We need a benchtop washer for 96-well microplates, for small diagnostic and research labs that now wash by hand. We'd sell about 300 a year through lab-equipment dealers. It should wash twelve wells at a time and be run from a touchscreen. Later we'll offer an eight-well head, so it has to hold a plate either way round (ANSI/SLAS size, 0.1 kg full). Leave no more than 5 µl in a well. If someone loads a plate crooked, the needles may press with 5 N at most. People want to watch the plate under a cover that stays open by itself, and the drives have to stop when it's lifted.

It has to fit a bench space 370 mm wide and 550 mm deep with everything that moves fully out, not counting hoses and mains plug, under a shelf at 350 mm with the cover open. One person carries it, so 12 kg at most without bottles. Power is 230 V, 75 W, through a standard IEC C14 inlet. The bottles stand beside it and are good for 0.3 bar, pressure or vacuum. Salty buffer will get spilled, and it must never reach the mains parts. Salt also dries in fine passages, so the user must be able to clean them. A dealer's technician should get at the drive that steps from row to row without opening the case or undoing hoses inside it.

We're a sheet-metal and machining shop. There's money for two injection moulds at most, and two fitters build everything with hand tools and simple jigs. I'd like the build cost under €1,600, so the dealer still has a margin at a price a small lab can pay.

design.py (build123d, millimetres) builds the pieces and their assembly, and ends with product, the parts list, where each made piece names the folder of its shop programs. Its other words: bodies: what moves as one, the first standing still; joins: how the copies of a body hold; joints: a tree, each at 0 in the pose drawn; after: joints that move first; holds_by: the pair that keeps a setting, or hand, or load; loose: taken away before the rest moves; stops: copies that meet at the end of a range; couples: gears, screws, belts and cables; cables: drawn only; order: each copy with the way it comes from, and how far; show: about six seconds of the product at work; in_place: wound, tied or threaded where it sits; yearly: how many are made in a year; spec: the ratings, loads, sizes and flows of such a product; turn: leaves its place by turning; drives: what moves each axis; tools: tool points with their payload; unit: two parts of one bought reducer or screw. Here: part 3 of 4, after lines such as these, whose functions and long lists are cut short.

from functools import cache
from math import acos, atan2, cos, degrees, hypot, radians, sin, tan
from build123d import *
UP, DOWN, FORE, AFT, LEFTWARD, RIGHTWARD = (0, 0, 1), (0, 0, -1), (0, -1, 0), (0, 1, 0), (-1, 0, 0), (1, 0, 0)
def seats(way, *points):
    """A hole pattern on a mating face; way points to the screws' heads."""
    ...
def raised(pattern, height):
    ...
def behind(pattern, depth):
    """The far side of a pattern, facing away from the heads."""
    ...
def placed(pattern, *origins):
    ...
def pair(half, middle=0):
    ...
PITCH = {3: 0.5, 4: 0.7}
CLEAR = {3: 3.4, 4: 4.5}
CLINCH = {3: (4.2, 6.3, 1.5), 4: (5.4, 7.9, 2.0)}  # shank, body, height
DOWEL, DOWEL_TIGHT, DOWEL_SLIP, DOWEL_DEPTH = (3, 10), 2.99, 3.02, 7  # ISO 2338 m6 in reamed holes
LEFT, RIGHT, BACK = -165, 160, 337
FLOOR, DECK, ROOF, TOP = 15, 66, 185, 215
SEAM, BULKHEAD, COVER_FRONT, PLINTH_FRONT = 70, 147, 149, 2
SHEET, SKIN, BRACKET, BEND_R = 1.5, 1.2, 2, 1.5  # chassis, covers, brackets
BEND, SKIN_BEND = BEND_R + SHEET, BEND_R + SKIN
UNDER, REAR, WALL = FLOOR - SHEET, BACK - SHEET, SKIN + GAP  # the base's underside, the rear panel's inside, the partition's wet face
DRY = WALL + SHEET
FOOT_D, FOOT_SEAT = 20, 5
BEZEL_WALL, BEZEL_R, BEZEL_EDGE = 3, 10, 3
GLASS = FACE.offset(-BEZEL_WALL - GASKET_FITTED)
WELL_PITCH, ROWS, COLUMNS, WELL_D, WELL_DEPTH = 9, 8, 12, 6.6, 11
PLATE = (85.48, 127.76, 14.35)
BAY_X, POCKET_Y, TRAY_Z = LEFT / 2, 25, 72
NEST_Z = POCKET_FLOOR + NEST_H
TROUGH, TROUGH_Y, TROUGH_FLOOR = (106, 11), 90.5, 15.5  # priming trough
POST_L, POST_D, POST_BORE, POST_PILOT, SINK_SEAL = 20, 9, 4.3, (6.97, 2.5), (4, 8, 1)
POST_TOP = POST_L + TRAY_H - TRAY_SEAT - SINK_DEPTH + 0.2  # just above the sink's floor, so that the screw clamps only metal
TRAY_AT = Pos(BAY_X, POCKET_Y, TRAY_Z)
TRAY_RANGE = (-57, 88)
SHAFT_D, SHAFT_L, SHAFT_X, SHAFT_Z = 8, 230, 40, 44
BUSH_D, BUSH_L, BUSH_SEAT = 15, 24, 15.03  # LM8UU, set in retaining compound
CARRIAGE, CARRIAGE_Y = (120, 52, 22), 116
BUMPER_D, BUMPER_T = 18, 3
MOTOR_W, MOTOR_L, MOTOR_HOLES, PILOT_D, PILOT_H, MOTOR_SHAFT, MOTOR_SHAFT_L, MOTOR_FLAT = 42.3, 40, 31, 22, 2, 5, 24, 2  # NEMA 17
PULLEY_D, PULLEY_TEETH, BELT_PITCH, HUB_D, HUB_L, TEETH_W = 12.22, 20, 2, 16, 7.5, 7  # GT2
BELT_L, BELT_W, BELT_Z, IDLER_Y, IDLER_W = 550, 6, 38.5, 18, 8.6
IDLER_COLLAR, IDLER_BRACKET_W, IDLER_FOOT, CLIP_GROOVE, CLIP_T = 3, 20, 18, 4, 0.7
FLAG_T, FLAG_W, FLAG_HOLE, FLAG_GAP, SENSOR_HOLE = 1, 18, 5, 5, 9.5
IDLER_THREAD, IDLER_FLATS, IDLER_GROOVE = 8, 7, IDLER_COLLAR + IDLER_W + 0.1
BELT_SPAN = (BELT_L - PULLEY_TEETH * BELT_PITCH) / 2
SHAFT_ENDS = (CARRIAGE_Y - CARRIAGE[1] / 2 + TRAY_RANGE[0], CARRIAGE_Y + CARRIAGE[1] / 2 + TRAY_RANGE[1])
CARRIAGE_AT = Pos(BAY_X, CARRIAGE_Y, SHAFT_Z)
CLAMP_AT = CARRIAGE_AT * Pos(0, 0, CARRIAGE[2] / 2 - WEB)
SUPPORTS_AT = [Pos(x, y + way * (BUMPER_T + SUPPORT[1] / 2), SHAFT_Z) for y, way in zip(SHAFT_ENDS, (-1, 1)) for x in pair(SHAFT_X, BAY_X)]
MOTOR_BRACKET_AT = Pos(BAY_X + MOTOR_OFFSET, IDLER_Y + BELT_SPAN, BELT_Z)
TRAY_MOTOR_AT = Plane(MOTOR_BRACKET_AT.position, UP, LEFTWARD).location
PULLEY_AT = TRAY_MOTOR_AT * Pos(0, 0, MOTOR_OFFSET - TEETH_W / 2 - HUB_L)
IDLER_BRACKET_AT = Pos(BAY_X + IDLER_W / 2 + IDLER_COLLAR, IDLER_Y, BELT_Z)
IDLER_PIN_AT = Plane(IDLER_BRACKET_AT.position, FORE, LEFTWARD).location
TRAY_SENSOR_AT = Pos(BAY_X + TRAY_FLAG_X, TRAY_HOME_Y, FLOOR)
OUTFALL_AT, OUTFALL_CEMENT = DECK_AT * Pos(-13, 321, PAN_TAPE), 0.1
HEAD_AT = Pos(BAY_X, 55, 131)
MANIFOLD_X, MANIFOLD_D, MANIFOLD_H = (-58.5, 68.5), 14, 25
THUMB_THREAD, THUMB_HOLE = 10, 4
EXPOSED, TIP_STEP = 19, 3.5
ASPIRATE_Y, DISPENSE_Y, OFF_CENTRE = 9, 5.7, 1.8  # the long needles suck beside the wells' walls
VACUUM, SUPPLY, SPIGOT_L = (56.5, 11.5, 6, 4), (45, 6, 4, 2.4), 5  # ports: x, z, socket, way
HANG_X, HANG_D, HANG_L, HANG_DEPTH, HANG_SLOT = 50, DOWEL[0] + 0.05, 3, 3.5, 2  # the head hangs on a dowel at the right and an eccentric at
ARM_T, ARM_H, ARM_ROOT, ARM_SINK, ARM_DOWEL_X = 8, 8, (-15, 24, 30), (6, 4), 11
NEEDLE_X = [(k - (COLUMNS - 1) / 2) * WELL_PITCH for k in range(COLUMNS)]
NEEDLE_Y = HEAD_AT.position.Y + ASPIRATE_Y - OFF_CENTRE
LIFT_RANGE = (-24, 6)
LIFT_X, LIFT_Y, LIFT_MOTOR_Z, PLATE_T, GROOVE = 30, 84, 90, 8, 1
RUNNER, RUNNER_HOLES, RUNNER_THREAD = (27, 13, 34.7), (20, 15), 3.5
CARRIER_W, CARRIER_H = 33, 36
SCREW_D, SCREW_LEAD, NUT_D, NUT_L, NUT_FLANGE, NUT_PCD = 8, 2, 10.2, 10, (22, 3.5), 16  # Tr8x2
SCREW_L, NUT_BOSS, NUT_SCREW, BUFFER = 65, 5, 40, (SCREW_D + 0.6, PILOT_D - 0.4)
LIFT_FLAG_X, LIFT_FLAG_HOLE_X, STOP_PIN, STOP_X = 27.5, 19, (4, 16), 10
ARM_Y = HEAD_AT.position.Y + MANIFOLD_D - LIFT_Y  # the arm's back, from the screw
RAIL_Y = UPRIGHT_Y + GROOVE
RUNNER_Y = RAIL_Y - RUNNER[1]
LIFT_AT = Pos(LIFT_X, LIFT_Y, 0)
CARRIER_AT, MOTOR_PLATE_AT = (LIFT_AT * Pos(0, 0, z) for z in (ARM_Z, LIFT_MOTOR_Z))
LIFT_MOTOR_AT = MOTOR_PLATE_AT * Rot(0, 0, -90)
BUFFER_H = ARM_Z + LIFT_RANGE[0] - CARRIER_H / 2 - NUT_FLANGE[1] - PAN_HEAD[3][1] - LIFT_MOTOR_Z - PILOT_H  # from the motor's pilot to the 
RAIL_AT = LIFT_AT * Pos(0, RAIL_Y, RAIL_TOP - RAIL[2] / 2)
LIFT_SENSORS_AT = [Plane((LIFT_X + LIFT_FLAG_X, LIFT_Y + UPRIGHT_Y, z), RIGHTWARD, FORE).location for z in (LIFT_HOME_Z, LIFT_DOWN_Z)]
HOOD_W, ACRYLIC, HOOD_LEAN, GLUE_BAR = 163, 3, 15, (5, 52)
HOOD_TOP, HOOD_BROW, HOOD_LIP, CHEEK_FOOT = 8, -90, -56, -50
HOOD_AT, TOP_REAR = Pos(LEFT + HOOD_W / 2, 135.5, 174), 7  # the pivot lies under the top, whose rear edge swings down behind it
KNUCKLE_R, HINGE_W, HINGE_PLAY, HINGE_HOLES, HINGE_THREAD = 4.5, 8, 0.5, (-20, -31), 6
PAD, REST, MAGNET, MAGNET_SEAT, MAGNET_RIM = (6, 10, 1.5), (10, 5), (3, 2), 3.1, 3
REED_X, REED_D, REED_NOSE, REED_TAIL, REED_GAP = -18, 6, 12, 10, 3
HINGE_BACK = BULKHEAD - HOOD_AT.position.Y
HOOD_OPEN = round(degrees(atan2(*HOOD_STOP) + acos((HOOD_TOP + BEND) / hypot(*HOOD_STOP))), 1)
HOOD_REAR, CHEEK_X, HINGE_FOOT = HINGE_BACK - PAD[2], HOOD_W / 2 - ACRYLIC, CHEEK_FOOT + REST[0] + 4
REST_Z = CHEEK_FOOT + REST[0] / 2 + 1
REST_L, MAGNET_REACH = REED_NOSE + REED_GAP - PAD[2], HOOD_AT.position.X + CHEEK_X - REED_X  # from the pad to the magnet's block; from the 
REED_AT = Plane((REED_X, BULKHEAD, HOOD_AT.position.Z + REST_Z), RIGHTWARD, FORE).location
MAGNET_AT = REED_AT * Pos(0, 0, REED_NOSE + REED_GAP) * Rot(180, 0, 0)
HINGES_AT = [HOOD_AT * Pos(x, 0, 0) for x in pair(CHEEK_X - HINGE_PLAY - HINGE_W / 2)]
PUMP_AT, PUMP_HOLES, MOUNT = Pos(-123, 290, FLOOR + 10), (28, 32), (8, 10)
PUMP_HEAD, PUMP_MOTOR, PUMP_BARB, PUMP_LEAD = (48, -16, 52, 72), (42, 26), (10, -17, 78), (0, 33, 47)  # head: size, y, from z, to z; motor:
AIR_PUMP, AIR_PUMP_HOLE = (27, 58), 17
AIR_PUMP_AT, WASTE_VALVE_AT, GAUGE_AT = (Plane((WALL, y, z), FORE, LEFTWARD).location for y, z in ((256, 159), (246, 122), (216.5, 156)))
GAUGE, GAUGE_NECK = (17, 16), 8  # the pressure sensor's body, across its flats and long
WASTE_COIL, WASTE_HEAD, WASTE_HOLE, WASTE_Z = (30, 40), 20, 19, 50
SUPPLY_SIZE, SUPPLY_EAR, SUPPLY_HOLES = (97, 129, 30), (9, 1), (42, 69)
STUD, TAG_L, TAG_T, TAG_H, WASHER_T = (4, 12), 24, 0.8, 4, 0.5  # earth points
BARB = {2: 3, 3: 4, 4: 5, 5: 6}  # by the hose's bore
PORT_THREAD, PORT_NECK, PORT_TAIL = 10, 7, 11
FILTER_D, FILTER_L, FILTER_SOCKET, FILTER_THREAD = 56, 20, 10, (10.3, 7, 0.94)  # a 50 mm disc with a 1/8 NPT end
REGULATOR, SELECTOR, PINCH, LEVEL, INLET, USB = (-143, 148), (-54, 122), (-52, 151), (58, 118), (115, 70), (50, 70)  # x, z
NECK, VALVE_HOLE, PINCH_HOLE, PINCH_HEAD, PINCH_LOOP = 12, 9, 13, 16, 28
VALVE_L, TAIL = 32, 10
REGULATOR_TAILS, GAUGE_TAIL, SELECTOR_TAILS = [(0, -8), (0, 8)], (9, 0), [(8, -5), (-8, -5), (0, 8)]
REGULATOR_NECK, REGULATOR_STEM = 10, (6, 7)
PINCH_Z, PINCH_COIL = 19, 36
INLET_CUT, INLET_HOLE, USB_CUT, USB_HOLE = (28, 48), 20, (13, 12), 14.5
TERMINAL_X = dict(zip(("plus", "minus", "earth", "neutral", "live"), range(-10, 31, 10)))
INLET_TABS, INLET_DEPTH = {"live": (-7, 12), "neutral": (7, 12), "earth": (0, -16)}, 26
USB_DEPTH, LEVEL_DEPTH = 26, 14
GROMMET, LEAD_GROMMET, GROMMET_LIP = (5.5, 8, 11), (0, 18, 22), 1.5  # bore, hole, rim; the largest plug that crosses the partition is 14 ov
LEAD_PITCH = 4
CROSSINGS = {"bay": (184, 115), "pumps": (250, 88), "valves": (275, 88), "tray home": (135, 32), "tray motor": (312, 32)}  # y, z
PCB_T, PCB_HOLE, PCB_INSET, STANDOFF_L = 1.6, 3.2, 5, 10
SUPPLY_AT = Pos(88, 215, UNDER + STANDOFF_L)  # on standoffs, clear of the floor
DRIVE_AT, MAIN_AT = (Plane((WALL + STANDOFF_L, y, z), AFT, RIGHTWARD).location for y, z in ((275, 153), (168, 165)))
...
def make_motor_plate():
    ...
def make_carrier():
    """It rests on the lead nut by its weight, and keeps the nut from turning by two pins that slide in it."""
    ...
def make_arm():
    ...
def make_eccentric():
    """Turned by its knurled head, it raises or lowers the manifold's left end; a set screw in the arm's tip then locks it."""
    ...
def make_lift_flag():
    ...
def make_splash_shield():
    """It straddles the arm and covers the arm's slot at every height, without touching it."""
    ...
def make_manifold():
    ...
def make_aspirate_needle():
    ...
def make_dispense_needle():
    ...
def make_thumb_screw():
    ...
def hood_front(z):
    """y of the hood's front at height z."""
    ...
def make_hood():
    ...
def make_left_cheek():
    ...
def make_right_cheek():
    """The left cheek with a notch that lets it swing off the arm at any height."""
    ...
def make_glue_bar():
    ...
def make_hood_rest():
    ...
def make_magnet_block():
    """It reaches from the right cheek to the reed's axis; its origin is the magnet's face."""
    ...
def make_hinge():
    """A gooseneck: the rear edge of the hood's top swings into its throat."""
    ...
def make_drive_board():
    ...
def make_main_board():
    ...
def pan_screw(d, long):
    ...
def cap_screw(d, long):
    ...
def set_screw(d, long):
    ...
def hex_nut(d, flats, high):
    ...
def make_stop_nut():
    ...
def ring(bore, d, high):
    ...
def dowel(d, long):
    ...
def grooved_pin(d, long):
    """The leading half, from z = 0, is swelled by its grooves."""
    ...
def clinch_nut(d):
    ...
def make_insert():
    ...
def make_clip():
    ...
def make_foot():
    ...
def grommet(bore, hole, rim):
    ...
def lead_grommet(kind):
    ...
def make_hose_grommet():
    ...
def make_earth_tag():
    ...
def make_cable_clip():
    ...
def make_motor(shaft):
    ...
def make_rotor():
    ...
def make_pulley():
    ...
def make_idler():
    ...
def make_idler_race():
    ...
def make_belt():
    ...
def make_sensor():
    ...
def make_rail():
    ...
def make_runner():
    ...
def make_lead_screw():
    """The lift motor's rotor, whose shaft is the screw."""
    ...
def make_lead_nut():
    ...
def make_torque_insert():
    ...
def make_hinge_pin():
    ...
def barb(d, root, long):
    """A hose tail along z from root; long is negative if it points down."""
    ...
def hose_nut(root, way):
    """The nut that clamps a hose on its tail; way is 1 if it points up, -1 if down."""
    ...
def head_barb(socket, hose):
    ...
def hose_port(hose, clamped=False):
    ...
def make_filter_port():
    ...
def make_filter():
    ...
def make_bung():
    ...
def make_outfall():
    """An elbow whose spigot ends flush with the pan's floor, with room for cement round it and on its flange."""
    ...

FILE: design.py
def make_pump():
    (head, head_y, low, high), (motor, motor_z) = PUMP_HEAD, PUMP_MOTOR
    with BuildPart() as pump:
        with BuildSketch():
            RectangleRounded(2 * PUMP_HOLES[0] + 10, 2 * PUMP_HOLES[1] + 10, 4)
        extrude(amount=2)
        with BuildSketch():  # crank case
            Span(pair(motor / 2 + 1), pair(18, head_y), 3)
        extrude(amount=low)
        with BuildSketch(level(low)):  # valve head
            Span(pair(head / 2), pair(head / 2, head_y), 6)
        extrude(amount=high - low)
        with Locations(*seats(AFT, (0, head_y, motor_z))):  # motor
            Turned((0, 0), (motor, 0), (motor, 53), (motor - 3, 55), (0, 55))
        with Locations(*[(x, PUMP_BARB[1] - PORT_TAIL - 4, high) for x in pair(PUMP_BARB[0])]):  # elbows
            Box(9, 8, PUMP_BARB[2] + 4.5 - high, align=(Align.CENTER, Align.CENTER, Align.MIN))
        with Locations(*seats(AFT, *[(x, PUMP_BARB[1] - PORT_TAIL, PUMP_BARB[2]) for x in pair(PUMP_BARB[0])])):
            barb(BARB[5], 0, PORT_TAIL)
            rod(0.6 * BARB[5], 0, PORT_TAIL, mode=Mode.SUBTRACT)
        with Locations(*PUMP_SEATS):
            Hole(CLEAR[3] / 2, BEND)
    return pump.part


def make_air_pump():
    d, long = AIR_PUMP
    with BuildPart() as pump:
        with BuildSketch():
            SlotOverall(2 * AIR_PUMP_HOLE + 8, d + 2)
        extrude(amount=6.5)
        Turned((0, 0), (d - 3, 0), (d - 3, long / 2), (d, long / 2), (d, long), (0, long))
        barb(BARB[4], long, TAIL)
        rod(0.6 * BARB[4], long, long + TAIL, mode=Mode.SUBTRACT)
        with Locations(*AIR_PUMP_SEATS):
            Hole(3 / 2, 6)
    return pump.part


def make_waste_valve():
    d, long = WASTE_COIL
    with BuildPart() as valve:
        with BuildSketch():
            SlotOverall(2 * WASTE_HOLE + 8, d + 2)
        extrude(amount=6.5)
        rod(d, 0, long)
        rod(WASTE_HEAD, long, WASTE_Z + 8)
        with BuildSketch(Plane.YZ), Locations((5, WASTE_Z)):  # the hose drops in from above
            SlotCenterToCenter(10, 8.2)
        extrude(amount=WASTE_HEAD, both=True, mode=Mode.SUBTRACT)
        with Locations(*WASTE_VALVE_SEATS):
            Hole(3 / 2, 6)
    return valve.part


def make_pump_mount():
    with BuildPart() as mount:
        rod(MOUNT[0], 0, MOUNT[1])
        rod(3, 0, 4.2, mode=Mode.SUBTRACT)
        rod(3, MOUNT[1] - 4.2, MOUNT[1], mode=Mode.SUBTRACT)
    return mount.part


def make_regulator():
    """A screwdriver sets its stem against the reading on the screen, and a nut then locks it."""
    stem, long = REGULATOR_STEM
    with BuildPart() as regulator:
        with BuildSketch():
            RectangleRounded(28, 26, 4)
        extrude(amount=-VALVE_L)
        rod(NECK, 0, REGULATOR_NECK)
        rod(stem, REGULATOR_NECK, REGULATOR_NECK + long)
        with BuildSketch(level(REGULATOR_NECK + long)):
            Rectangle(NECK, 1)
        extrude(amount=-2, mode=Mode.SUBTRACT)
        with Locations(*REGULATOR_TAILS):
            barb(BARB[4], -VALVE_L, -TAIL)
        with Locations(GAUGE_TAIL):
            barb(BARB[2], -VALVE_L, -TAIL)
    return regulator.part


def make_pressure_sensor():
    """Its barb stands on the partition's wet side, and its lead leaves through its neck on the dry side."""
    flats, long = GAUGE
    with BuildPart() as sensor:
        with BuildSketch():
            RegularPolygon(flats / 2, 6, major_radius=False)
        extrude(amount=long)
        rod(PORT_THREAD, -GAUGE_NECK, 0)
        barb(BARB[2], long, TAIL)
    return sensor.part


def make_selector():
    with BuildPart() as valve:
        with BuildSketch():
            RectangleRounded(26, 26, 2)
        extrude(amount=-20)
        with BuildSketch(level(-20)):
            RectangleRounded(24, 24, 6)
        extrude(amount=20 - VALVE_L)
        with Locations(*SELECTOR_TAILS):
            barb(BARB[3], -VALVE_L, -TAIL)
            hose_nut(-VALVE_L, -1)
        with Locations(*SELECTOR_SEATS):
            Hole(3 / 2, 6)
    return valve.part


def make_pinch_valve():
    with BuildPart() as valve:
        with BuildSketch():
            SlotOverall(2 * PINCH_HOLE + 8, 22)
        extrude(amount=-6.5)
        rod(25, -PINCH_COIL, -6.5)
        rod(PINCH_HEAD, 0, PINCH_Z + 6)
        with BuildSketch(Plane.YZ), Locations((5, PINCH_Z)):  # the hose drops in from above
            SlotCenterToCenter(10, 5.2)
        extrude(amount=PINCH_HEAD, both=True, mode=Mode.SUBTRACT)
        with Locations(*PINCH_SEATS):
            Hole(3 / 2, 6)
    return valve.part


# Bought electrics


def make_power_supply():
    wide, long, high = SUPPLY_SIZE
    with BuildPart() as supply:
        with BuildSketch(Plane.YZ):
            Span(pair(long / 2), (0, high))
            Span((long / 2 - 14, long / 2), (6, high), mode=Mode.SUBTRACT)
        extrude(amount=wide / 2, both=True)
        with BuildSketch(level(6)):  # covered terminal strip
            Span((-16, 36), (long / 2 - 14, long / 2))
        extrude(amount=14)
        with BuildSketch(level(high)), Locations((0, -7)), GridLocations(9, 34, 9, 3):
            SlotOverall(26, 3, rotation=90)
        extrude(amount=-1, mode=Mode.SUBTRACT)
        with BuildSketch(), Locations(*[(x, 0) for x in pair(SUPPLY_HOLES[0])]):  # mounting ears
            RectangleRounded(SUPPLY_EAR[0], 2 * SUPPLY_HOLES[1] + SUPPLY_EAR[0], 2)
        extrude(amount=SUPPLY_EAR[1])
        with Locations(*SUPPLY_SEATS):
            Hole(CLEAR[3] / 2)
    return supply.part


def make_inlet():
    with BuildPart() as inlet:
        with BuildSketch(level(SHEET)):
            RectangleRounded(2 * INLET_HOLE + 9, INLET_CUT[1] + 9, 5)
        extrude(amount=3)
        with BuildSketch(level(SHEET)):
            RectangleRounded(INLET_CUT[0] - 0.5, INLET_CUT[1] - 0.5, 1)
        extrude(amount=-20 - SHEET)
        with BuildSketch(level(SHEET + 3)) as mouth:  # IEC 60320 C14
            Span(pair(12.2), (-21, -4.6))
            chamfer(mouth.vertices().group_by(Axis.Y)[0], 4.5)
            with Locations((-7, -10.8), (7, -10.8), (0, -14.8)):
                Rectangle(2, 4, mode=Mode.SUBTRACT)
        extrude(amount=-16, mode=Mode.SUBTRACT)
        with BuildSketch(level(SHEET + 3)):  # fuse drawer
            Span(pair(12), (-2.5, 6), 1)
        extrude(amount=1)
        with BuildSketch(Plane.XZ.offset(-9)):  # rocker
            Polygon((-8, SHEET + 3), (8, SHEET + 3), (8, SHEET + 7), (0, SHEET + 4.5), (-8, SHEET + 4), align=None)
        extrude(amount=-12)
        with BuildSketch(level(-20)), Locations(*INLET_TABS.values()):  # sleeved tabs
            Rectangle(7, 3.5)
        extrude(amount=20 - INLET_DEPTH)
        with Locations(*INLET_SEATS):
            Hole(CLEAR[3] / 2)
    return inlet.part


def make_usb_socket():
    with BuildPart() as socket:
        with BuildSketch():
            SlotOverall(2 * USB_HOLE + 9, 14)
        extrude(amount=-7)
        with BuildSketch():
            RectangleRounded(16, 14, 2)
        extrude(amount=-USB_DEPTH)
        with BuildSketch() as mouth:  # USB type B
            Rectangle(8.5, 7.8)
            chamfer(mouth.vertices().group_by(Axis.Y)[-1], 1.4)
            Rectangle(5.6, 3.2, mode=Mode.SUBTRACT)
        extrude(amount=-9, mode=Mode.SUBTRACT)
        with Locations(*USB_SEATS):
            Hole(3 / 2, 6)
    return socket.part


def make_level_socket():
    with BuildPart() as socket:
        Turned((0, -LEVEL_DEPTH), (8, -LEVEL_DEPTH), (8, -9), (NECK, -9), (NECK, SHEET), (15, SHEET), (15, SHEET + 2), (NECK, SHEET + 2), (NECK, 9), (9, 9), (9, 2), (0, 2))
        with PolarLocations(2.5, 4):
            rod(1, 2, 7)
    return socket.part


def make_hood_switch():
    with BuildPart() as switch:
        rod(REED_D, -REED_TAIL, REED_NOSE)
    return switch.part


def make_power_socket():
    """A JST VH header with its keyed plug in it."""
    with BuildPart() as socket:
        Box(*POWER_BODY, align=(Align.CENTER, Align.CENTER, Align.MIN))
    return socket.part

@cache
def board_socket(poles):
    """A JST XH header with its keyed plug in it."""
    long = (poles - 1) * SOCKET_PITCH
    with BuildPart() as socket:
        with BuildSketch():
            Rectangle(long + 4.9, 5.8)
        extrude(amount=7)
        with BuildSketch():
            Rectangle(long + 3.2, 4.1)
        extrude(amount=SOCKET_H)
    return socket.part


def socket_at(board, socket):
    return board * Pos(*socket[1], PCB_T) * Rot(0, 0, socket[2])


SOCKETS = [(socket, socket_at(board, socket), name) for board, sockets, name in ((DRIVE_AT, DRIVE_SOCKETS, "Drive board-1"), (MAIN_AT, MAIN_SOCKETS, "Main board-1")) for socket in sockets.values()]


def sockets_of(poles):
    return [at for socket, at, _ in SOCKETS if socket[0] == poles]


def make_pad():
    with BuildPart() as pad:
        with BuildSketch():
            RectangleRounded(*PAD[:2], 1)
        extrude(amount=PAD[2])
    return pad.part


if __name__ == "__main__":
    bush_y = (CARRIAGE[1] - BUSH_L) / 2
    front_inside = HOOD_AT * Plane((0, hood_front(CHEEK_FOOT), CHEEK_FOOT), LEFTWARD, (0, cos(radians(HOOD_LEAN)), -sin(radians(HOOD_LEAN)))).location
    rests_at = [HOOD_AT * Plane((x, HOOD_REAR - REST_L / 2, REST_Z), AFT, RIGHTWARD).location for x in pair(CHEEK_X - REST[1] / 2)]
    pivots_at = [at * Plane((side * HINGE_W / 2, 0, 0), AFT, (side, 0, 0)).location for at, side in zip(HINGES_AT, (-1, 1))]
    sensor, foot, support, post, bung = make_sensor(), make_foot(), make_shaft_support(), make_tray_post(), make_bung()
    aspirate, dispense, thumb_screw, glue_bar, hinge, rest = make_aspirate_needle(), make_dispense_needle(), make_thumb_screw(), make_glue_bar(), make_hinge(), make_hood_rest()
    insert, mount, pad, tag, torque_insert, hinge_pin = make_insert(), make_pump_mount(), make_pad(), make_earth_tag(), make_torque_insert(), make_hinge_pin()
    assembly = Compound(children=[
        Pos() * make_base(),  # Base-1
        Pos() * make_partition(),  # Partition-1
        Pos() * make_rear_panel(),  # Rear panel-1
        Pos() * make_plinth(),  # Plinth-1
        Pos() * make_bulkhead(),  # Bulkhead-1
        Pos() * make_console_cover(),  # Console cover-1
        Pos() * make_left_cover(),  # Left cover-1
        Pos() * make_drip_pan(),  # Drip pan-1
        OUTFALL_AT * make_outfall(),  # Drain elbow-1
        *[at * foot for at in FEET],  # Foot
        *[at * clinch_nut(4) for at in behind(FEET, SHEET)],  # Foot nut
        *[at * pan_screw(4, 10) for at in raised(FEET, FOOT_SEAT)],  # Foot screw
        *[at * clinch_nut(3) for at in behind(BASE_REAR + TENSION_FIXING + SENSOR_FIXING + LEFT_SIDE, SHEET)],  # Base nut
        *[at * clinch_nut(3) for at in behind(PARTITION_FOOT + PARTITION_REAR, SHEET)],  # Partition nut
        *[at * clinch_nut(3) for at in behind(PLINTH_FOOT, SHEET)],  # Plinth nut
        *[at * clinch_nut(3) for at in behind(LEG_FOOT + BULKHEAD_SIDE, SHEET)],  # Bulkhead nut
        *[at * pan_screw(3, 6) for at in raised(PARTITION_FOOT, SHEET)],  # Partition screw
        *[at * pan_screw(3, 6) for at in raised(BASE_REAR + PARTITION_REAR, SHEET)],  # Panel screw
        *[at * pan_screw(3, 6) for at in raised(PLINTH_FOOT, SHEET)],  # Plinth screw
        *[at * pan_screw(3, 6) for at in raised(LEG_FOOT + BULKHEAD_SIDE, SHEET)],  # Bulkhead screw
        *[at * clinch_nut(3) for at in behind(CONSOLE_FOOT, SKIN) + behind(CONSOLE_REAR + LEFT_REAR, SHEET)],  # Cover nut
        *[at * pan_screw(3, 6) for at in raised(CONSOLE_FOOT, SHEET) + raised(CONSOLE_REAR + LEFT_REAR + LEFT_SIDE, SKIN)],  # Cover screw

        Pos() * make_bezel(),  # Bezel-1
        *[at * insert for at in BEZEL_BOSSES + BEZEL_TIE],  # Bezel insert
        *[at * pan_screw(3, 6) for at in raised(BEZEL_BOSSES + BEZEL_TIE, SHEET)],  # Bezel screw
        Pos() * make_screen_frame(),  # Screen frame-1
        *[at * clinch_nut(3) for at in behind(FRAME_FOOT, SHEET)],  # Frame nut
        *[at * pan_screw(3, 6) for at in raised(FRAME_FOOT, SHEET)],  # Frame screw
        GLASS.location * make_screen(),  # Screen-1
        GLASS.location * make_screen_board(),  # Screen board-1
        GLASS.location * make_screen_gasket(),  # Screen gasket-1
        Pos(RIGHT / 2, SEAM, TOP - BEZEL_WALL) * make_roof_seal(),  # Roof seal-1
        *[at * pan_screw(3, 6) for at in raised(placed(SCREEN_SEATS, GLASS.location), SHEET)],  # Screen screw

        *[at * support for at in SUPPORTS_AT],  # Shaft support
        *[at * pan_screw(3, 8) for at in raised(placed(SUPPORT_SEATS, *SUPPORTS_AT), SHEET)],  # Support screw
        *[at * dowel(*DOWEL) for at in raised(BASE_DOWELS, -DOWEL_DEPTH)],  # Base dowel
        *[at * Pos(0, 0, SHAFT_D / 2 + 4.99) * set_screw(4, 5) for at in SUPPORTS_AT],  # Shaft set screw
        *[at * dowel(SHAFT_D - 0.02, SHAFT_L) for at in seats(AFT, *[(x, (sum(SHAFT_ENDS) - SHAFT_L) / 2, SHAFT_Z) for x in pair(SHAFT_X, BAY_X)])],  # Guide shaft
        *[at * ring(SHAFT_D - 0.25, BUMPER_D, BUMPER_T) for at in seats(AFT, *[(x, y, SHAFT_Z) for y in (SHAFT_ENDS[0] - BUMPER_T, SHAFT_ENDS[1]) for x in pair(SHAFT_X, BAY_X)])],  # Bumper
        CARRIAGE_AT * make_carriage(),  # Carriage-1
        *[CARRIAGE_AT * at * ring(SHAFT_D + 0.04, BUSH_D, BUSH_L) for at in seats(AFT, *[(x, y - BUSH_L / 2, 0) for x, y in ((-SHAFT_X, 1 - bush_y), (-SHAFT_X, bush_y - 1), (SHAFT_X, 0))])],  # Ball bushing
        *[at * post for at in placed(POST_SEATS, CARRIAGE_AT)],  # Tray post
        CARRIAGE_AT * make_tray_flag(),  # Tray flag-1
        *[at * pan_screw(3, 6) for at in raised(placed(TRAY_FLAG_SEATS, CARRIAGE_AT), FLAG_T)],  # Tray flag screw
        CLAMP_AT * make_belt_clamp(),  # Belt clamp-1
        *[at * cap_screw(3, 16) for at in raised(placed(CLAMP_SEATS, CARRIAGE_AT), CARRIAGE[2] / 2)],  # Clamp screw
        TRAY_AT * make_tray(),  # Tray-1
        *[at * ring(*SINK_SEAL) for at in raised(placed(POST_SEATS, CARRIAGE_AT), POST_TOP)],  # Sealing washer
        *[at * cap_screw(4, 50) for at in raised(placed(POST_SEATS, CARRIAGE_AT), POST_TOP + SINK_SEAL[2])],  # Tray screw
        TRAY_AT * Pos(0, 0, NEST_Z) * make_microplate(),  # Microplate-1
        MOTOR_BRACKET_AT * make_motor_bracket(),  # Motor bracket-1
        *[at * cap_screw(3, 6) for at in raised(TENSION_FIXING, BRACKET)],  # Tension screw
        TRAY_MOTOR_AT * make_motor(MOTOR_SHAFT),  # Stepper motor-1
        TRAY_MOTOR_AT * make_rotor(),  # Stepper rotor-1
        *[at * cap_screw(3, 6) for at in raised(placed(MOTOR_SEATS, TRAY_MOTOR_AT), BRACKET)],  # Tray motor screw
        PULLEY_AT * make_pulley(),  # Pulley-1
        PULLEY_AT * PULLEY_HOLE * Pos(0, 0, MOTOR_FLAT + 5) * set_screw(3, 5),  # Pulley set screw-1
        IDLER_BRACKET_AT * make_idler_bracket(),  # Idler bracket-1
        *[at * clinch_nut(3) for at in behind(placed(IDLER_SEATS, IDLER_BRACKET_AT), BRACKET)],  # Bracket nut
        *[at * pan_screw(3, 6) for at in raised(placed(IDLER_SEATS, IDLER_BRACKET_AT), SHEET)],  # Idler screw
        IDLER_PIN_AT * make_idler_pin(),  # Idler pin-1
        behind([IDLER_PIN_AT], BRACKET)[0] * make_stop_nut(),  # Idler nut-1
        IDLER_PIN_AT * Pos(0, 0, IDLER_COLLAR) * make_idler(),  # Idler-1
        IDLER_PIN_AT * Pos(0, 0, IDLER_COLLAR) * make_idler_race(),  # Idler race-1
        IDLER_PIN_AT * Pos(0, 0, IDLER_GROOVE) * make_clip(),  # Idler clip-1
        Pos(BAY_X, IDLER_Y + BELT_SPAN / 2, BELT_Z) * make_belt(),  # Belt-1
        *[at * sensor for at in (TRAY_SENSOR_AT, *LIFT_SENSORS_AT)],  # Home sensor
        *[at * cap_screw(3, 6) for at in raised(SENSOR_FIXING, 3)],  # Tray sensor screw
        *[at * cap_screw(3, 8) for at in raised(placed(SENSOR_SEATS, *LIFT_SENSORS_AT), 3)],  # Lift sensor screw

        LIFT_AT * make_upright(),  # Upright-1
        *[at * pan_screw(4, 10) for at in raised(placed(UPRIGHT_SEATS, LIFT_AT), SHEET)],  # Upright screw
        *[at * pan_screw(3, 8) for at in raised(placed(TIE_SEATS, LIFT_AT), SHEET)],  # Tie screw
        RAIL_AT * make_rail(),  # Rail-1
        *[at * cap_screw(4, 12) for at in raised(placed(RAIL_SEATS, RAIL_AT), PLATE_T - GROOVE)],  # Rail screw
        LIFT_AT * raised(STOP_SEATS, -PLATE_T)[0] * grooved_pin(*STOP_PIN),  # Stop pin-1
        MOTOR_PLATE_AT * make_motor_plate(),  # Motor plate-1
        *[at * cap_screw(4, 16) for at in raised(placed(MOTOR_PLATE_SEATS, MOTOR_PLATE_AT), PLATE_T - GROOVE)],  # Motor plate screw
        *[at * cap_screw(3, 12) for at in raised(placed(MOTOR_SEATS, LIFT_MOTOR_AT), PLATE_T)],  # Lift motor screw
        LIFT_MOTOR_AT * make_motor(SCREW_D),  # Lift motor-1
        LIFT_MOTOR_AT * make_lead_screw(),  # Lead screw-1
        LIFT_MOTOR_AT * Pos(0, 0, PILOT_H) * ring(*BUFFER, BUFFER_H),  # Lift buffer-1
        CARRIER_AT * Pos(0, RAIL_Y, 0) * make_runner(),  # Rail carriage-1
        CARRIER_AT * make_carrier(),  # Carrier-1
        CARRIER_AT * Pos(0, 0, -CARRIER_H / 2) * make_lead_nut(),  # Lead nut-1
        *[at * pan_screw(3, NUT_SCREW) for at in raised(placed(NUT_SEATS, CARRIER_AT), NUT_FLANGE[1])],  # Nut screw
        CARRIER_AT * make_arm(),  # Arm-1
        *[CARRIER_AT * at * dowel(*DOWEL) for at in [*raised(ARM_DOWELS, -DOWEL[1] / 2), ARM_HANG * Pos(0, 0, HANG_L - DOWEL[1])]],  # Arm dowel
        CARRIER_AT * Plane(ARM_ECCENTRIC.position + Vector(0, ARM_T, 0), RIGHTWARD, AFT).location * make_eccentric(),  # Eccentric-1
        CARRIER_AT * ARM_TIP * Pos(0, 0, 6 - LOCK_L) * set_screw(3, 6),  # Eccentric set screw-1
        *[at * cap_screw(3, 40) for at in raised(placed(RUNNER_SEATS, CARRIER_AT), RUNNER_Y - ARM_Y + ARM_T - ARM_SINK[1])],  # Arm screw
        CARRIER_AT * make_lift_flag(),  # Lift flag-1
        *[at * cap_screw(3, 6) for at in raised(placed(LIFT_FLAG_SEATS, CARRIER_AT), FLAG_T)],  # Lift flag screw
        CARRIER_AT * make_splash_shield(),  # Splash shield-1
        *[at * pan_screw(3, 6) for at in raised(placed(SHIELD_SEATS, CARRIER_AT), FLAG_T)],  # Shield screw

        HEAD_AT * make_manifold(),  # Manifold-1
        *[HEAD_AT * at * bung for end in BORE_ENDS for at in end],  # Bore plug
        *[HEAD_AT * Pos(x, ASPIRATE_Y, -EXPOSED) * Rot(0, 0, 90) * aspirate for x in NEEDLE_X],  # Aspirate needle
        *[HEAD_AT * Pos(x, DISPENSE_Y, TIP_STEP - EXPOSED) * dispense for x in NEEDLE_X],  # Dispense needle
        HEAD_AT * VACUUM_PORT * head_barb(VACUUM[2], 5),  # Vacuum barb-1
        HEAD_AT * SUPPLY_PORT * head_barb(SUPPLY[2], 3),  # Supply barb-1
        *[at * thumb_screw for at in placed(THUMB_SEATS, HEAD_AT)],  # Thumb screw

        HOOD_AT * make_hood(),  # Hood-1
        HOOD_AT * Pos((ACRYLIC - HOOD_W) / 2, 0, 0) * make_left_cheek(),  # Left cheek-1
        HOOD_AT * Pos((HOOD_W - ACRYLIC) / 2, 0, 0) * make_right_cheek(),  # Right cheek-1
        *[front_inside * Pos(x, GLUE_BAR[1] / 2 + 2, ACRYLIC) * glue_bar for x in pair((HOOD_W - GLUE_BAR[0]) / 2 - ACRYLIC)],  # Glue bar
        *[at * rest for at in rests_at],  # Hood rest
        MAGNET_AT * make_magnet_block(),  # Magnet block-1
        MAGNET_AT * Pos(0, 0, -MAGNET[1]) * ring(0, *MAGNET),  # Hood magnet-1
        *[at * hinge for at in HINGES_AT],  # Hinge
        *[at * torque_insert for at in pivots_at],  # Torque insert
        *[at * hinge_pin for at in pivots_at],  # Hinge pin
        *[at * Plane((0, HINGE_BACK, REST_Z), RIGHTWARD, FORE).location * pad for at in HINGES_AT],  # Hood pad
        *[at * pan_screw(3, 6) for at in raised(HINGE_FIXING, SHEET)],  # Hinge screw
        REED_AT * make_hood_switch(),  # Hood switch-1
        *[at * Rot(0, 0, 30) * hex_nut(REED_D, 10, 3) for at in [*behind([REED_AT], SHEET), REED_AT]],  # Switch nut

        PUMP_AT * make_pump(),  # Pump-1
        *[at * mount for at in behind(MOUNT_FOOT, 0)],  # Pump mount
        *[at * pan_screw(3, 5) for at in raised(MOUNT_FOOT, SHEET)],  # Mount screw
        *[at * cap_screw(3, 5) for at in raised(placed(PUMP_SEATS, PUMP_AT), 2)],  # Pump screw
        AIR_PUMP_AT * make_air_pump(),  # Air pump-1
        WASTE_VALVE_AT * make_waste_valve(),  # Waste valve-1
        on_panel(*REGULATOR) * make_regulator(),  # Regulator-1
        on_panel(*REGULATOR) * Pos(0, 0, REGULATOR_NECK) * hex_nut(REGULATOR_STEM[0], 10, 3),  # Regulator nut-1
        GAUGE_AT * make_pressure_sensor(),  # Pressure sensor-1
        on_panel(*SELECTOR) * make_selector(),  # Selector valve-1
        on_panel(*PINCH) * make_pinch_valve(),  # Pinch valve-1
        on_panel(*USB) * make_usb_socket(),  # USB socket-1
        *[at * pan_screw(3, 6) for at in raised(VALVE_FIXING + PARTITION_UNITS, SHEET)],  # Valve screw
        *[PORTS[name] * hose_port(5) for name in ("exhaust", "waste")],  # Hose port
        PORTS["air"] * hose_port(4),  # Air port-1
        *[PORTS[name] * hose_port(3, clamped=True) for name in ("wash", "rinse")],  # Liquid port
        PORTS["vacuum"] * make_filter_port(),  # Filter port-1
        *[at * hex_nut(PORT_THREAD, 16, 5) for at in behind(PORTS.values(), 0) + behind([GAUGE_AT], SHEET)],  # Port nut
        FILTER_AT * make_filter(),  # Intake filter-1
        on_panel(*LEVEL) * make_level_socket(),  # Level socket-1
        *[at * hex_nut(NECK, 18, 6) for at in raised([on_panel(*REGULATOR)], SHEET) + behind([on_panel(*LEVEL)], 0)],  # Lock nut
        *[at * grommet(*GROMMET) for at in PANEL_GROMMETS],  # Grommet
        *[at * lead_grommet("leads") for at in PARTITION_GROMMETS[:3]],  # Lead grommet
        PARTITION_GROMMETS[3] * lead_grommet("sensor"),  # Sensor grommet-1
        PARTITION_GROMMETS[4] * lead_grommet("motor"),  # Motor grommet-1
        HOSE_WINDOW_AT * make_hose_grommet(),  # Hose grommet-1

        on_panel(*INLET) * make_inlet(),  # Mains inlet-1
        *[at * clinch_nut(3) for at in behind(INLET_FIXING, SHEET)],  # Inlet nut
        *[at * pan_screw(3, 6) for at in raised(INLET_FIXING, 3)],  # Inlet screw
        SUPPLY_AT * make_power_supply(),  # Power supply-1
        SUPPLY_AT * make_splash_plate(),  # Splash plate-1
        *[at * pan_screw(3, 6) for at in raised(placed(SUPPLY_SEATS[::2], SUPPLY_AT), SUPPLY_EAR[1] + SHEET) + raised(placed(SUPPLY_SEATS[1::2], SUPPLY_AT), SUPPLY_EAR[1])],  # Supply screw
        *[at * Pos(0, 0, -t) * dowel(*STUD) for at, _, t in EARTHS],  # Earth stud
        *[at * tag for at in raised(EARTHS_AT, WASHER_T)],  # Earth tag
        *[at * ring(4.3, 8, WASHER_T) for at in EARTHS_AT + raised(EARTHS_AT, WASHER_T + TAG_T)],  # Earth washer
        *[at * hex_nut(4, 7, 3.2) for at in raised(EARTHS_AT, TAG_T + 2 * WASHER_T)],  # Earth nut
        CLIP_AT * make_cable_clip(),  # Cable clip-1
        *[at * ring(3, CLINCH[3][0], STANDOFF_L) for at in raised(BOARD_SEATS + placed(SUPPLY_SEATS, SUPPLY_AT), -STANDOFF_L)],  # Standoff
        DRIVE_AT * make_drive_board(),  # Drive board-1
        MAIN_AT * make_main_board(),  # Main board-1
        *[at * pan_screw(3, 6) for at in raised(BOARD_SEATS, PCB_T)],  # Board screw
        *[at * board_socket(2) for at in sockets_of(2)],  # Two-way socket
        *[at * board_socket(3) for at in sockets_of(3)],  # Three-way socket
        *[at * board_socket(4) for at in sockets_of(4)],  # Four-way socket
        *[at * board_socket(14) for at in sockets_of(14)],  # Link socket
        socket_at(DRIVE_AT, POWER_SOCKET) * make_power_socket(),  # Power socket-1
    ])


def copies(name, last, first=1):
    return [f"{name}-{k}" for k in range(first, last + 1)]


def put(names, way, travel=40):
    return {"put": [names] if isinstance(names, str) else names, "from": way, "travel": travel}


def group(name, first, *steps):
    return {"group": name, "steps": [{"put": [first] if isinstance(first, str) else first}, *steps]}


def made(name, material, finish, **more):
    return name, {"folder": name.lower().replace(" ", "_"), "material": material, "finish": finish, **more}


def bought(name, finish, material, grams, *threads, **more):
    return {"bought": name, "finish": finish, "material": material, "grams": grams, **({"threads": list(threads)} if threads else {}), **more}


def thread(at, d, depth, male=False, pitch=None):
    """A thread from a seat inward."""
    return {"male": male, "d": d, "pitch": pitch or PITCH[d], "from": list(at.position), "to": list((at * Pos(0, 0, -depth)).position)}


def tapped(pattern, d, depth):
    return [thread(at, d, depth) for at in pattern]


def via(point, way, at=Pos(), body="frame"):
    """A point on a cable's way and its direction there, given in the coordinates of a piece."""
    p = (at * Pos(point)).position
    return [body, list(p), list(((at * Pos(Vector(point) + Vector(way).normalized())).position - p))]


def run(d, finish, *points):
    return {"d": d, "finish": finish, "through": list(points)}


def twin(*points):
    """A red and a black lead side by side; each point comes with the way in which they lie there."""
    return [run(1.6, colour, *[[body, list(Vector(p) + Vector(lie) * side), way] for (body, p, way), lie in points]) for colour, side in (("red PVC", -1), ("black PVC", 1))]


def plug(board, socket, way):
    return via((0, 0, SOCKET_H), way, socket_at(board, socket))


def drive_plug(name):
    return plug(DRIVE_AT, DRIVE_SOCKETS[name], DOWN)


def main_plug(name):
    return plug(MAIN_AT, MAIN_SOCKETS[name], DOWN)


def crossing(name, up=0):
    """Straight through a grommet of the partition, from the wet side."""
    y, z = CROSSINGS[name]
    return [via((x, y, z + up), RIGHTWARD) for x in (WALL - GROMMET_LIP - 1, DRY + GROMMET_LIP + 1)]


def drip_loop(name, row):
    """A pair of leads hangs below its grommet, so that drops fall off there, and rises into the upper (1) or lower (-1) two holes."""
    (y, z), up = CROSSINGS[name], row * LEAD_PITCH / 2
    low, wide = via((-16, y, z + up - 7), RIGHTWARD), (0, LEAD_PITCH / 2, 0)
    return [(via((-27 + up, y, z + 3), DOWN), AFT), (low, AFT), *[(point, wide) for point in crossing(name, up)]]


def terminal(name, way):
    return via((TERMINAL_X[name], SUPPLY_SIZE[1] / 2, 13), way, SUPPLY_AT)


def inlet_tab(name):
    return via((*INLET_TABS[name], -INLET_DEPTH), DOWN, on_panel(*INLET))


def earth_tag(k, end, way):
    """At one end of a tag; way is 1 for a lead that leaves it, -1 for one that arrives."""
    return via((end * TAG_L / 2, 0, TAG_H / 2), (end * way, 0, 0), EARTHS_AT[k])


def port_tail(name, way):
    return via((0, 0, -PORT_NECK - PORT_TAIL), way, PORTS[name])


def valve_tail(valve, tail, way):
    return via((*tail, -VALVE_L - TAIL), way, on_panel(*valve))


def well_row(k):
    """The tray's travel that brings row k of a crosswise plate under the needles, from the rear."""
    return NEEDLE_Y - POCKET_Y + (k - (ROWS - 1) / 2) * WELL_PITCH


WELL_FLOOR = TRAY_Z + NEST_Z + PLATE[2] - WELL_DEPTH - (HEAD_AT.position.Z - EXPOSED)  # lift at which the long tips land on the wells' floors
OVERTRAVEL = 0.5  # the nut goes on by so much, and the head rests on its tips
ROW_CLEAR, PRIME, PRIME_DIP = -8, NEEDLE_Y - POCKET_Y - TROUGH_Y, TRAY_Z + TROUGH_FLOOR + 1 - (HEAD_AT.position.Z - EXPOSED)

STEEL, ALUMINIUM, STAINLESS = "steel DC01", "aluminium 6061-T6", "stainless steel 304"
SLATE, CHARCOAL, PALE, WHITE, SMOKED, ANODISED = "#6e748f paint", "#262833 paint", "#b8b5ae paint", "#f4f4f0 plastic", "#8c8cb4 clear", "anodised aluminium"
HOSE, LEAD, EARTH_LEAD, FROSTED = "#e6e6dc silicone", "#30302f PVC", "#9ab52a PVC", "#e4e4dc plastic"
MOTOR_NAME = "NEMA 17 stepper motor 42 x 40, 1.8 deg, 0.4 N m, 1.2 A, for 24 V drivers"

LIFT_NAME = "NEMA 17 lead screw stepper motor 42 x 40, 1.8 deg, 0.4 N m, 1.2 A, for 24 V drivers, bearings for 200 N of thrust, Tr8x2 x 65 with brass flange nut, 4 x M3"
RAIL_NAME, TORQUE_NAME = "miniature linear guide size 12, rail 70 tapped from behind, with carriage", "torque hinge insert, knurled barrel 6 x 8, with paddle pin, 0.06 N m, stainless"
IDLER_NAME, SCREEN_NAME = "GT2 idler 20 teeth, bore 5, with two sealed stainless ball bearings", "5.6 inch TFT touchscreen module 640 x 480, serial, 5 V 2 W"
STANDARD = {
    "ISO7045 M3x5": ("Mount screw",), "ISO7045 M3x8": ("Support screw",),
    "ISO7045 M3x6": ("Partition screw", "Panel screw", "Plinth screw", "Bulkhead screw", "Cover screw", "Bezel screw", "Frame screw", "Screen screw",
                     "Tray flag screw", "Shield screw", "Idler screw", "Hinge screw", "Valve screw", "Inlet screw", "Board screw", "Supply screw"),
    "ISO7045 M4x10": ("Foot screw", "Upright screw"), "ISO4762 M3x5": ("Pump screw",),
    "ISO4762 M3x6": ("Tension screw", "Tray motor screw", "Tray sensor screw", "Lift flag screw"), "ISO4762 M3x8": ("Lift sensor screw",), "ISO4762 M3x12": ("Lift motor screw",),
    "ISO4762 M3x16": ("Clamp screw",), "ISO4762 M3x40": ("Arm screw",), "ISO4762 M4x12": ("Rail screw",),
    "ISO4762 M4x16": ("Motor plate screw",), "ISO4026 M3x5": ("Pulley set screw",), "ISO4026 M4x5": ("Shaft set screw",),
    "ISO10511 M4": ("Idler nut",), "ISO4032 M4": ("Earth nut",), "ISO4035 M6": ("Regulator nut",), "ISO4035 M10x1": ("Port nut",), "ISO4035 M12x1": ("Lock nut",),
    "CLINCH M3": ("Base nut", "Partition nut", "Plinth nut", "Bulkhead nut", "Cover nut", "Frame nut", "Bracket nut", "Inlet nut"), "CLINCH M4": ("Foot nut",),
    "STANDOFF M3x10": ("Standoff",), "STUD M4x12": ("Earth stud",), "INSERT M3x6": ("Bezel insert",), "DIN6799 4": ("Idler clip",),
    "ISO2338 3x10": ("Base dowel",), "MAGNET 3x2": ("Hood magnet",),
}  # thread locker on the set screws of shafts and pulley, the nut's screws, the pump's screws and the tray's screws
IN_THE_WET = {"Tray screw": "ISO4762 M4x50", "Switch nut": "ISO4035 M6", "Tie screw": "ISO7045 M3x8", "Arm dowel": "ISO2338 3x10", "Eccentric set screw": "ISO4026 M3x6"}
PRESSED_INTO = {
    "Base-1": copies("Foot nut", 4) + copies("Base nut", 10) + copies("Standoff", 12, 9), "Partition-1": copies("Partition nut", 6) + copies("Standoff", 8),
    "Plinth-1": copies("Plinth nut", 4), "Bulkhead-1": copies("Bulkhead nut", 4), "Rear panel-1": copies("Inlet nut", 2) + copies("Cover nut", 7, 4),
    "Console cover-1": copies("Cover nut", 3), "Screen frame-1": copies("Frame nut", 2), "Idler bracket-1": copies("Bracket nut", 2),
    "Shaft support-1": ["Base dowel-1"], "Shaft support-3": ["Base dowel-2"], "Upright-1": ["Stop pin-1", *copies("Base dowel", 4, 3)], "Arm-1": copies("Arm dowel", 3),
    "Hinge-1": ["Torque insert-1"], "Hinge-2": ["Torque insert-2"],
}
SOCKET_NAMES = {2: "Two-way socket", 3: "Three-way socket", 4: "Four-way socket", 14: "Link socket"}
SOCKET_COPIES = [(f"{name}-{k}", board) for poles, name in SOCKET_NAMES.items() for k, board in enumerate((b for s, _, b in SOCKETS if s[0] == poles), 1)]
SOCKET_COPIES += [("Power socket-1", "Drive board-1")]
NEEDLES = copies("Aspirate needle", COLUMNS) + copies("Dispense needle", COLUMNS)


def earth_point(k):
    inward, stack = EARTHS_AT[k - 1].z_axis.direction, (f"washer-{k}", f"tag-{k}", f"washer-{k + len(EARTHS)}", f"nut-{k}")
    return [put(f"Earth stud-{k}", -inward, 15), *[put(f"Earth {part}", inward, 15) for part in stack]]


product = {
    "name": "Microplate washer",
    "yearly": 300,
    "pieces": {
        **dict([
            made("Base", STEEL, CHARCOAL), made("Partition", STEEL, SLATE), made("Rear panel", STEEL, SLATE), made("Plinth", STEEL, CHARCOAL),
            made("Bulkhead", STEEL, PALE), made("Console cover", STEEL, SLATE), made("Left cover", STEEL, SLATE), made("Drip pan", "ABS", "#262833 plastic"),
            made("Bezel", "ABS", WHITE), made("Screen frame", STEEL, "zinc steel"), made("Screen gasket", "foam", "black foam"),
            made("Roof seal", "foam", "black foam"), made("Splash plate", STEEL, "zinc steel"),
            made("Tray", "ABS", WHITE), made("Tray post", "stainless steel 303", "stainless steel"), made("Carriage", ALUMINIUM, ANODISED), made("Shaft support", ALUMINIUM, ANODISED),
            made("Motor bracket", STEEL, "zinc steel"), made("Idler bracket", STEEL, "zinc steel"), made("Belt clamp", ALUMINIUM, ANODISED),
            made("Idler pin", "stainless steel 303", "stainless steel", threads=[thread(Pos(), 4, IDLER_THREAD, True)]),
            made("Tray flag", STAINLESS, "stainless steel"), made("Lift flag", STAINLESS, "stainless steel"), made("Splash shield", STAINLESS, "stainless steel"),
            made("Upright", ALUMINIUM, ANODISED), made("Motor plate", ALUMINIUM, ANODISED), made("Carrier", ALUMINIUM, ANODISED),
            made("Arm", ALUMINIUM, ANODISED, threads=tapped(ARM_THUMB_SEATS, 3, ARM_T)),
            made("Manifold", "acrylic", FROSTED), made("Eccentric", "stainless steel 303", "stainless steel"),
            made("Aspirate needle", "stainless steel 316", "stainless steel"), made("Dispense needle", "stainless steel 316", "stainless steel"),
            made("Thumb screw", "stainless steel 303", "stainless steel", threads=[thread(Pos(0, 0, THUMB_THREAD - MANIFOLD_D), 3, THUMB_THREAD, True)]),
            made("Hood", "acrylic", SMOKED), made("Left cheek", "acrylic", SMOKED), made("Right cheek", "acrylic", SMOKED), made("Glue bar", "acrylic", SMOKED),
            made("Hood rest", "acrylic", SMOKED), made("Magnet block", "acrylic", SMOKED), made("Hinge", ALUMINIUM, ANODISED),
            made("Drive board", "FR4", "green"), made("Main board", "FR4", "green"),
        ]),
        **{name: {"bought": size} for size, names in STANDARD.items() for name in names},
        **{name: {"bought": size, "material": STAINLESS, "finish": "stainless steel"} for name, size in IN_THE_WET.items()},
        **{name: bought(f"JST XH {poles}-way header with keyed plug, 3 A", "white plastic", "PA6", 0.3 * poles) for poles, name in SOCKET_NAMES.items()},
        "Power socket": bought("JST VH 2-way header with keyed plug, 10 A", "white plastic", "PA6", 1.5),
        "Foot": bought("rubber instrument foot 20 x 13.5 with steel washer", "black rubber", "rubber", 4),
        "Screen": bought(SCREEN_NAME, "#2e2e2e plastic", "glass", 170),
        "Screen board": bought(SCREEN_NAME, "green", "FR4", 70, *tapped(SCREEN_SEATS, 3, 5.4)),
        "Guide shaft": bought("hardened and ground shaft 8 h6 x 230, chromed", "chrome", "steel", 90),
        "Bumper": bought("rubber stop ring 18 x 3 for an 8 mm shaft", "black rubber", "rubber", 0.4),
        "Ball bushing": bought("linear ball bushing LM8UU 8 x 15 x 24", "steel", "steel", 13),
        "Microplate": bought("96-well microplate, ANSI/SLAS, flat bottom", "#f6f6f6 plastic", "PS", 40, prop=True),
        "Stepper motor": bought(MOTOR_NAME, "#33353a paint", "steel", 220, *tapped(MOTOR_SEATS, 3, 5)),
        "Stepper rotor": bought(MOTOR_NAME, "steel", "steel", 60),
        "Pulley": bought("GT2 timing pulley 20 teeth, bore 5", "aluminium", ALUMINIUM, 6, thread(PULLEY_HOLE * Pos(0, 0, HUB_D / 2), 3, (HUB_D - MOTOR_SHAFT) / 2)),
        "Idler": bought(IDLER_NAME, "aluminium", ALUMINIUM, 3),
        "Idler race": bought(IDLER_NAME, "stainless steel", "stainless steel 420", 2),
        "Belt": bought("GT2 timing belt 550 x 6, closed, glass cord", "black rubber", "rubber CR", 5),
        "Home sensor": bought("slotted light barrier with lead, 5 V, slot 3.2", "black plastic", "PC", 3),
        "Rail": bought(RAIL_NAME, "steel", "steel", 45, *tapped(RAIL_SEATS, 4, 6.5)),
        "Rail carriage": bought(RAIL_NAME, "steel", "steel", 34, *tapped(placed(RUNNER_SEATS, Pos(0, -RAIL_Y, 0)), 3, RUNNER_THREAD)),
        "Lift motor": bought(LIFT_NAME, "#33353a paint", "steel", 220, *tapped(MOTOR_SEATS, 3, 5)),
        "Lead screw": bought(LIFT_NAME, "stainless steel", STAINLESS, 85),
        "Lead nut": bought(LIFT_NAME, "brass", "brass C360", 12, *tapped(PolarLocations(NUT_PCD / 2, 4).locations, 3, NUT_FLANGE[1])),
        "Nut screw": bought("long pan head screw DIN 7985, M3 x 40, threaded to the head", "zinc steel", "steel", 1.9, thread(Pos(), 3, NUT_SCREW, True)),
        "Lift buffer": bought(f"polyurethane buffer sleeve {BUFFER[0]:g} x {BUFFER[1]:g} x {BUFFER_H:g}, 90 Shore A", "black rubber", "TPU", 4),
        "Stop pin": bought("half-length grooved pin ISO 8741 4 x 16", "steel", "steel", 1.5),
        "Torque insert": bought(TORQUE_NAME, "stainless steel", "stainless steel 303", 1),
        "Hinge pin": bought(TORQUE_NAME, "stainless steel", "stainless steel 303", 1),
        "Hood switch": bought("threaded reed switch M6 x 22 with leads, normally open, 10 W, pulls in at 1.5 to 2 mT", "black plastic", "PA6", 4,
                              thread(Pos(0, 0, REED_NOSE), REED_D, REED_NOSE + REED_TAIL, True, 1)),
        "Bore plug": bought("ribbed silicone plug for a 5.5 bore", "#e6e6dc silicone", "silicone", 0.2),
        "Sealing washer": bought("bonded sealing washer M4, 8 x 1, stainless ring with an EPDM lip in its bore", "stainless steel", STAINLESS, 0.3),
        "Drain elbow": bought("bond-in drain elbow, bore 12, spigot 15, long tail for 16 mm hose", "#262833 plastic", "ABS", 5),
        "Vacuum barb": bought("bond-in hose barb for 5 mm hose, spigot 6", "clear", "PC", 0.3),
        "Supply barb": bought("bond-in hose barb for 3 mm hose, spigot 4", "clear", "PC", 0.2),
        "Hood pad": bought("self-adhesive rubber pad 6 x 10 x 1.5", "black rubber", "rubber", 0.1),
        "Pump": bought("diaphragm vacuum pump 24 V 30 W, 25 l/min, with relief valve at 0.25 bar of vacuum", "#55585e paint", ALUMINIUM, 550),
        "Air pump": bought("miniature diaphragm air pump 24 V 4 W, 2 l/min", "#55585e paint", "steel", 70, *tapped(AIR_PUMP_SEATS, 3, 6)),
        "Waste valve": bought("solenoid pinch valve 24 V 8 W, normally shut, for 5 x 8 hose", "#33353a paint", "steel", 200, *tapped(WASTE_VALVE_SEATS, 3, 6)),
        "Pump mount": bought("rubber vibration mount 8 x 10, M3 both ends", "black rubber", "rubber NR", 2, *tapped([Pos(0, 0, MOUNT[1]), Rot(180, 0, 0)], 3, 4.2)),
        "Regulator": bought("miniature back-pressure regulator 0 to 0.7 bar with slotted stem and gauge port, vents the surplus air", "black plastic", "acetal (POM)", 45,
                            thread(Pos(0, 0, REGULATOR_NECK), NECK, REGULATOR_NECK, True, 1), thread(Pos(0, 0, REGULATOR_NECK + REGULATOR_STEM[1]), *REGULATOR_STEM, True, 1)),
        "Pressure sensor": bought("panel pressure sensor M10x1 with lead, 0 to 1 bar gauge, 5 V, output 0.5 to 4.5 V, barb for 2 mm hose", "black plastic", "PBT-GF30", 14,
                                  thread(Pos(), PORT_THREAD, GAUGE_NECK, True, 1)),
        "Selector valve": bought("3/2-way solenoid isolation valve 24 V 4 W, with clamping nuts for 3 x 5 hose", "#d8d4c0 plastic", "PP", 90, *tapped(SELECTOR_SEATS, 3, 6)),
        "Pinch valve": bought("solenoid pinch valve 24 V 6 W, normally shut, for 3 x 5 hose", "#33353a paint", "steel", 130, *tapped(PINCH_SEATS, 3, 6)),
        **{name: bought(f"bulkhead fitting M10x1 {ends}", "white plastic", "PP", 1.5, thread(Pos(0, 0, SHEET), PORT_THREAD, PORT_NECK + SHEET, True, 1))
           for name, ends in (("Hose port", "for 5 mm hose"), ("Air port", "for 4 mm hose"), ("Liquid port", "with clamping nuts for 3 x 5 hose"))},
        "Filter port": bought("bulkhead fitting M10x1, 1/8 NPT socket to barb for 5 mm hose", "white plastic", "PP", 2.5, thread(Pos(0, 0, SHEET), PORT_THREAD, PORT_NECK + SHEET, True, 1),
                              thread(Pos(0, 0, SHEET + FILTER_SOCKET), FILTER_THREAD[0], FILTER_THREAD[1] + 1, False, FILTER_THREAD[2])),
        "Intake filter": bought("hydrophobic membrane filter 50 mm, 1 um, for the pump's intake, 1/8 NPT to barb", "white plastic", "PP", 16,
                                thread(Pos(), *FILTER_THREAD[:2], True, FILTER_THREAD[2])),
        "USB socket": bought("panel USB type B socket with lead", "black plastic", "PVC", 15, *tapped(USB_SEATS, 3, 6)),
        "Level socket": bought("GX12 four-pole panel socket", "chrome", "zinc", 7, thread(Pos(0, 0, SHEET), NECK, 9 + SHEET, True, 1)),
        "Grommet": bought("rubber grommet 5.5 x 8", "black rubber", "rubber", 0.3),
        **{name: bought(f"split sealing grommet for an 18 hole, closed round {leads}", "black rubber", "rubber EPDM", 1.8)
           for name, leads in (("Lead grommet", "four leads of 1.6"), ("Sensor grommet", "one lead of 2.5"), ("Motor grommet", "one lead of 4"))},
        "Hose grommet": bought("oblong rubber grommet for a 28 x 45 opening", "black rubber", "rubber", 1.8),
        "Mains inlet": bought("IEC C14 power entry module 250 V with two-pole switch and 2 A fuses 5 x 20", "black plastic", "PA6 V0", 45),
        "Power supply": bought("enclosed switching power supply 100-240 V to 24 V 4.5 A 108 W, with terminal cover", "zinc steel", ALUMINIUM, 340),
        "Earth washer": bought("toothed lock washer DIN 6798 A4.3", "zinc steel", "spring steel", 0.1),
        "Earth tag": bought("two-way earth tag M4, tinned", "tin", "brass C260", 1.5),
        "Cable clip": bought("self-adhesive cable clip 12 x 12 for cables to 4 mm", "white plastic", "PA6", 0.4),
    },
    "bodies": {
        "frame": ["Base-1"],
        "tray": ["Carriage-1", "Tray-1", "Tray flag-1", "Belt clamp-1", *copies("Ball bushing", 3), *copies("Tray post", 4), *copies("Tray screw", 4),
                 *copies("Sealing washer", 4), *copies("Tray flag screw", 2), *copies("Clamp screw", 4)],
        "plate": ["Microplate-1"],
        "tray rotor": ["Stepper rotor-1", "Pulley-1", "Pulley set screw-1"],
        "idler": ["Idler-1"],
        "nut": ["Lead nut-1", *copies("Nut screw", 2)],
        "head": ["Carrier-1", "Rail carriage-1", "Arm-1", "Lift flag-1", "Eccentric-1", "Eccentric set screw-1", "Manifold-1", "Vacuum barb-1", "Supply barb-1", *NEEDLES,
                 *copies("Bore plug", 4), *copies("Arm dowel", 3), *copies("Arm screw", 4), *copies("Lift flag screw", 2), *copies("Thumb screw", 2),
                 "Splash shield-1", *copies("Shield screw", 2)],
        "lift rotor": ["Lead screw-1"],
        "hood": ["Hood-1", "Left cheek-1", "Right cheek-1", "Magnet block-1", "Hood magnet-1", *copies("Glue bar", 2), *copies("Hood rest", 2), *copies("Hinge pin", 2)],
    },
    "joins": [
        *[[c, holder, "press"] for holder, pressed in PRESSED_INTO.items() for c in pressed],
        *[[f"Earth stud-{k}", sheet, "press"] for k, (_, sheet, _) in enumerate(EARTHS, 1)],
        *[[c, "Bezel-1", "press"] for c in copies("Bezel insert", 5)],  # knurled, and melted in with a hot tip
        *[[c, "Carriage-1", "glue"] for c in copies("Ball bushing", 3)],  # retaining compound
        *[[c, "Tray-1", "glue"] for c in copies("Tray post", 4)],  # epoxy, which also seals the boss; the tray sits on the posts' shoulders
        *[[f"Bumper-{k}", f"Guide shaft-{2 - k % 2}", "press"] for k in (1, 2, 3, 4)],  # rubber, stretched over the shaft
        *[[c, "Bulkhead-1", "glue"] for c in copies("Hood pad", 2)], ["Screen gasket-1", "Screen-1", "glue"], ["Roof seal-1", "Bezel-1", "glue"], ["Cable clip-1", "Base-1", "glue"],
        ["Drip pan-1", "Plinth-1", "glue"], ["Drain elbow-1", "Drip pan-1", "glue"], ["Lift buffer-1", "Lift motor-1", "glue"],
        *[[c, "Manifold-1", "glue"] for c in ["Vacuum barb-1", "Supply barb-1", *NEEDLES]],  # pushed home dry against their shoulders; the adhesive then wicks in
        *[[c, "Manifold-1", "press"] for c in copies("Bore plug", 4)],  # soft; they are pulled out to brush the bores
        *[[c, "Hood-1", "glue"] for c in ["Left cheek-1", "Right cheek-1", *copies("Glue bar", 2)]],  # solvent cement
        ["Glue bar-2", "Left cheek-1", "glue"], ["Glue bar-1", "Right cheek-1", "glue"], ["Hood rest-1", "Left cheek-1", "glue"], ["Hood rest-2", "Right cheek-1", "glue"],
        ["Magnet block-1", "Right cheek-1", "glue"], ["Magnet block-1", "Hood rest-2", "glue"],
        ["Hinge pin-1", "Left cheek-1", "glue"], ["Hinge pin-2", "Right cheek-1", "glue"], ["Hood magnet-1", "Magnet block-1", "glue"],  # bedded in acrylic adhesive
        *[[c, board, "solder"] for c, board in SOCKET_COPIES],  # the header is soldered; its plug, drawn with it, pulls out
    ],
    "joints": [
        {"name": "tray", "type": "slide", "on": "frame", "moves": "tray", "at": (BAY_X, CARRIAGE_Y, BELT_Z + PULLEY_D / 2), "axis": AFT, "range": TRAY_RANGE},
        {"name": "lift", "type": "slide", "on": "frame", "moves": "nut", "at": CARRIER_AT.position, "axis": UP, "range": LIFT_RANGE},
        # If the needles meet anything on their way down, the nut goes on alone and only the head's weight bears on them.
        {"name": "float", "type": "slide", "on": "nut", "moves": "head", "at": CARRIER_AT.position, "axis": UP, "range": [0, length(LIFT_RANGE)],
         "after": {"tray": PRIME, "lift": LIFT_RANGE[0]}, "holds_by": "load"},
        {"name": "hood", "type": "hinge", "on": "frame", "moves": "hood", "at": HOOD_AT.position, "axis": LEFTWARD, "range": [0, HOOD_OPEN], "holds_by": ["Hinge pin-1", "Torque insert-1"]},
        # The plate only lies in its pocket; a hand lifts it out and turns it
        {"name": "plate", "type": "turn-slide", "on": "tray", "moves": "plate", "at": TRAY_AT.position, "axis": UP, "range": {"slide": [0, 11], "turn": [0, 90]},
         "after": {"tray": PRIME, "hood": HOOD_OPEN, "plate.slide": 11}, "loose": True},
        {"name": "tray rotor", "type": "hinge", "on": "frame", "moves": "tray rotor", "at": PULLEY_AT.position, "axis": LEFTWARD},
        {"name": "idler", "type": "hinge", "on": "frame", "moves": "idler", "at": (BAY_X, IDLER_Y, BELT_Z), "axis": LEFTWARD},
        {"name": "lift rotor", "type": "hinge", "on": "frame", "moves": "lift rotor", "at": LIFT_MOTOR_AT.position, "axis": UP},
    ],
    "couples": [
        # The toothed clamp rides on the belt's upper run, so a turn of the pulley moves the tray by its twenty teeth
        {"follows": "tray rotor", "drive": "tray", "ratio": 360 / (PULLEY_TEETH * BELT_PITCH), "between": ["Pulley-1", "Belt clamp-1"], "belt": "Belt-1"},
        {"follows": "idler", "drive": "tray rotor", "between": ["Idler-1", "Pulley-1"], "belt": "Belt-1"},
        {"follows": "lift rotor", "drive": "lift", "ratio": -360 / SCREW_LEAD, "between": ["Lead screw-1", "Lead nut-1"], "unit": True},
    ],
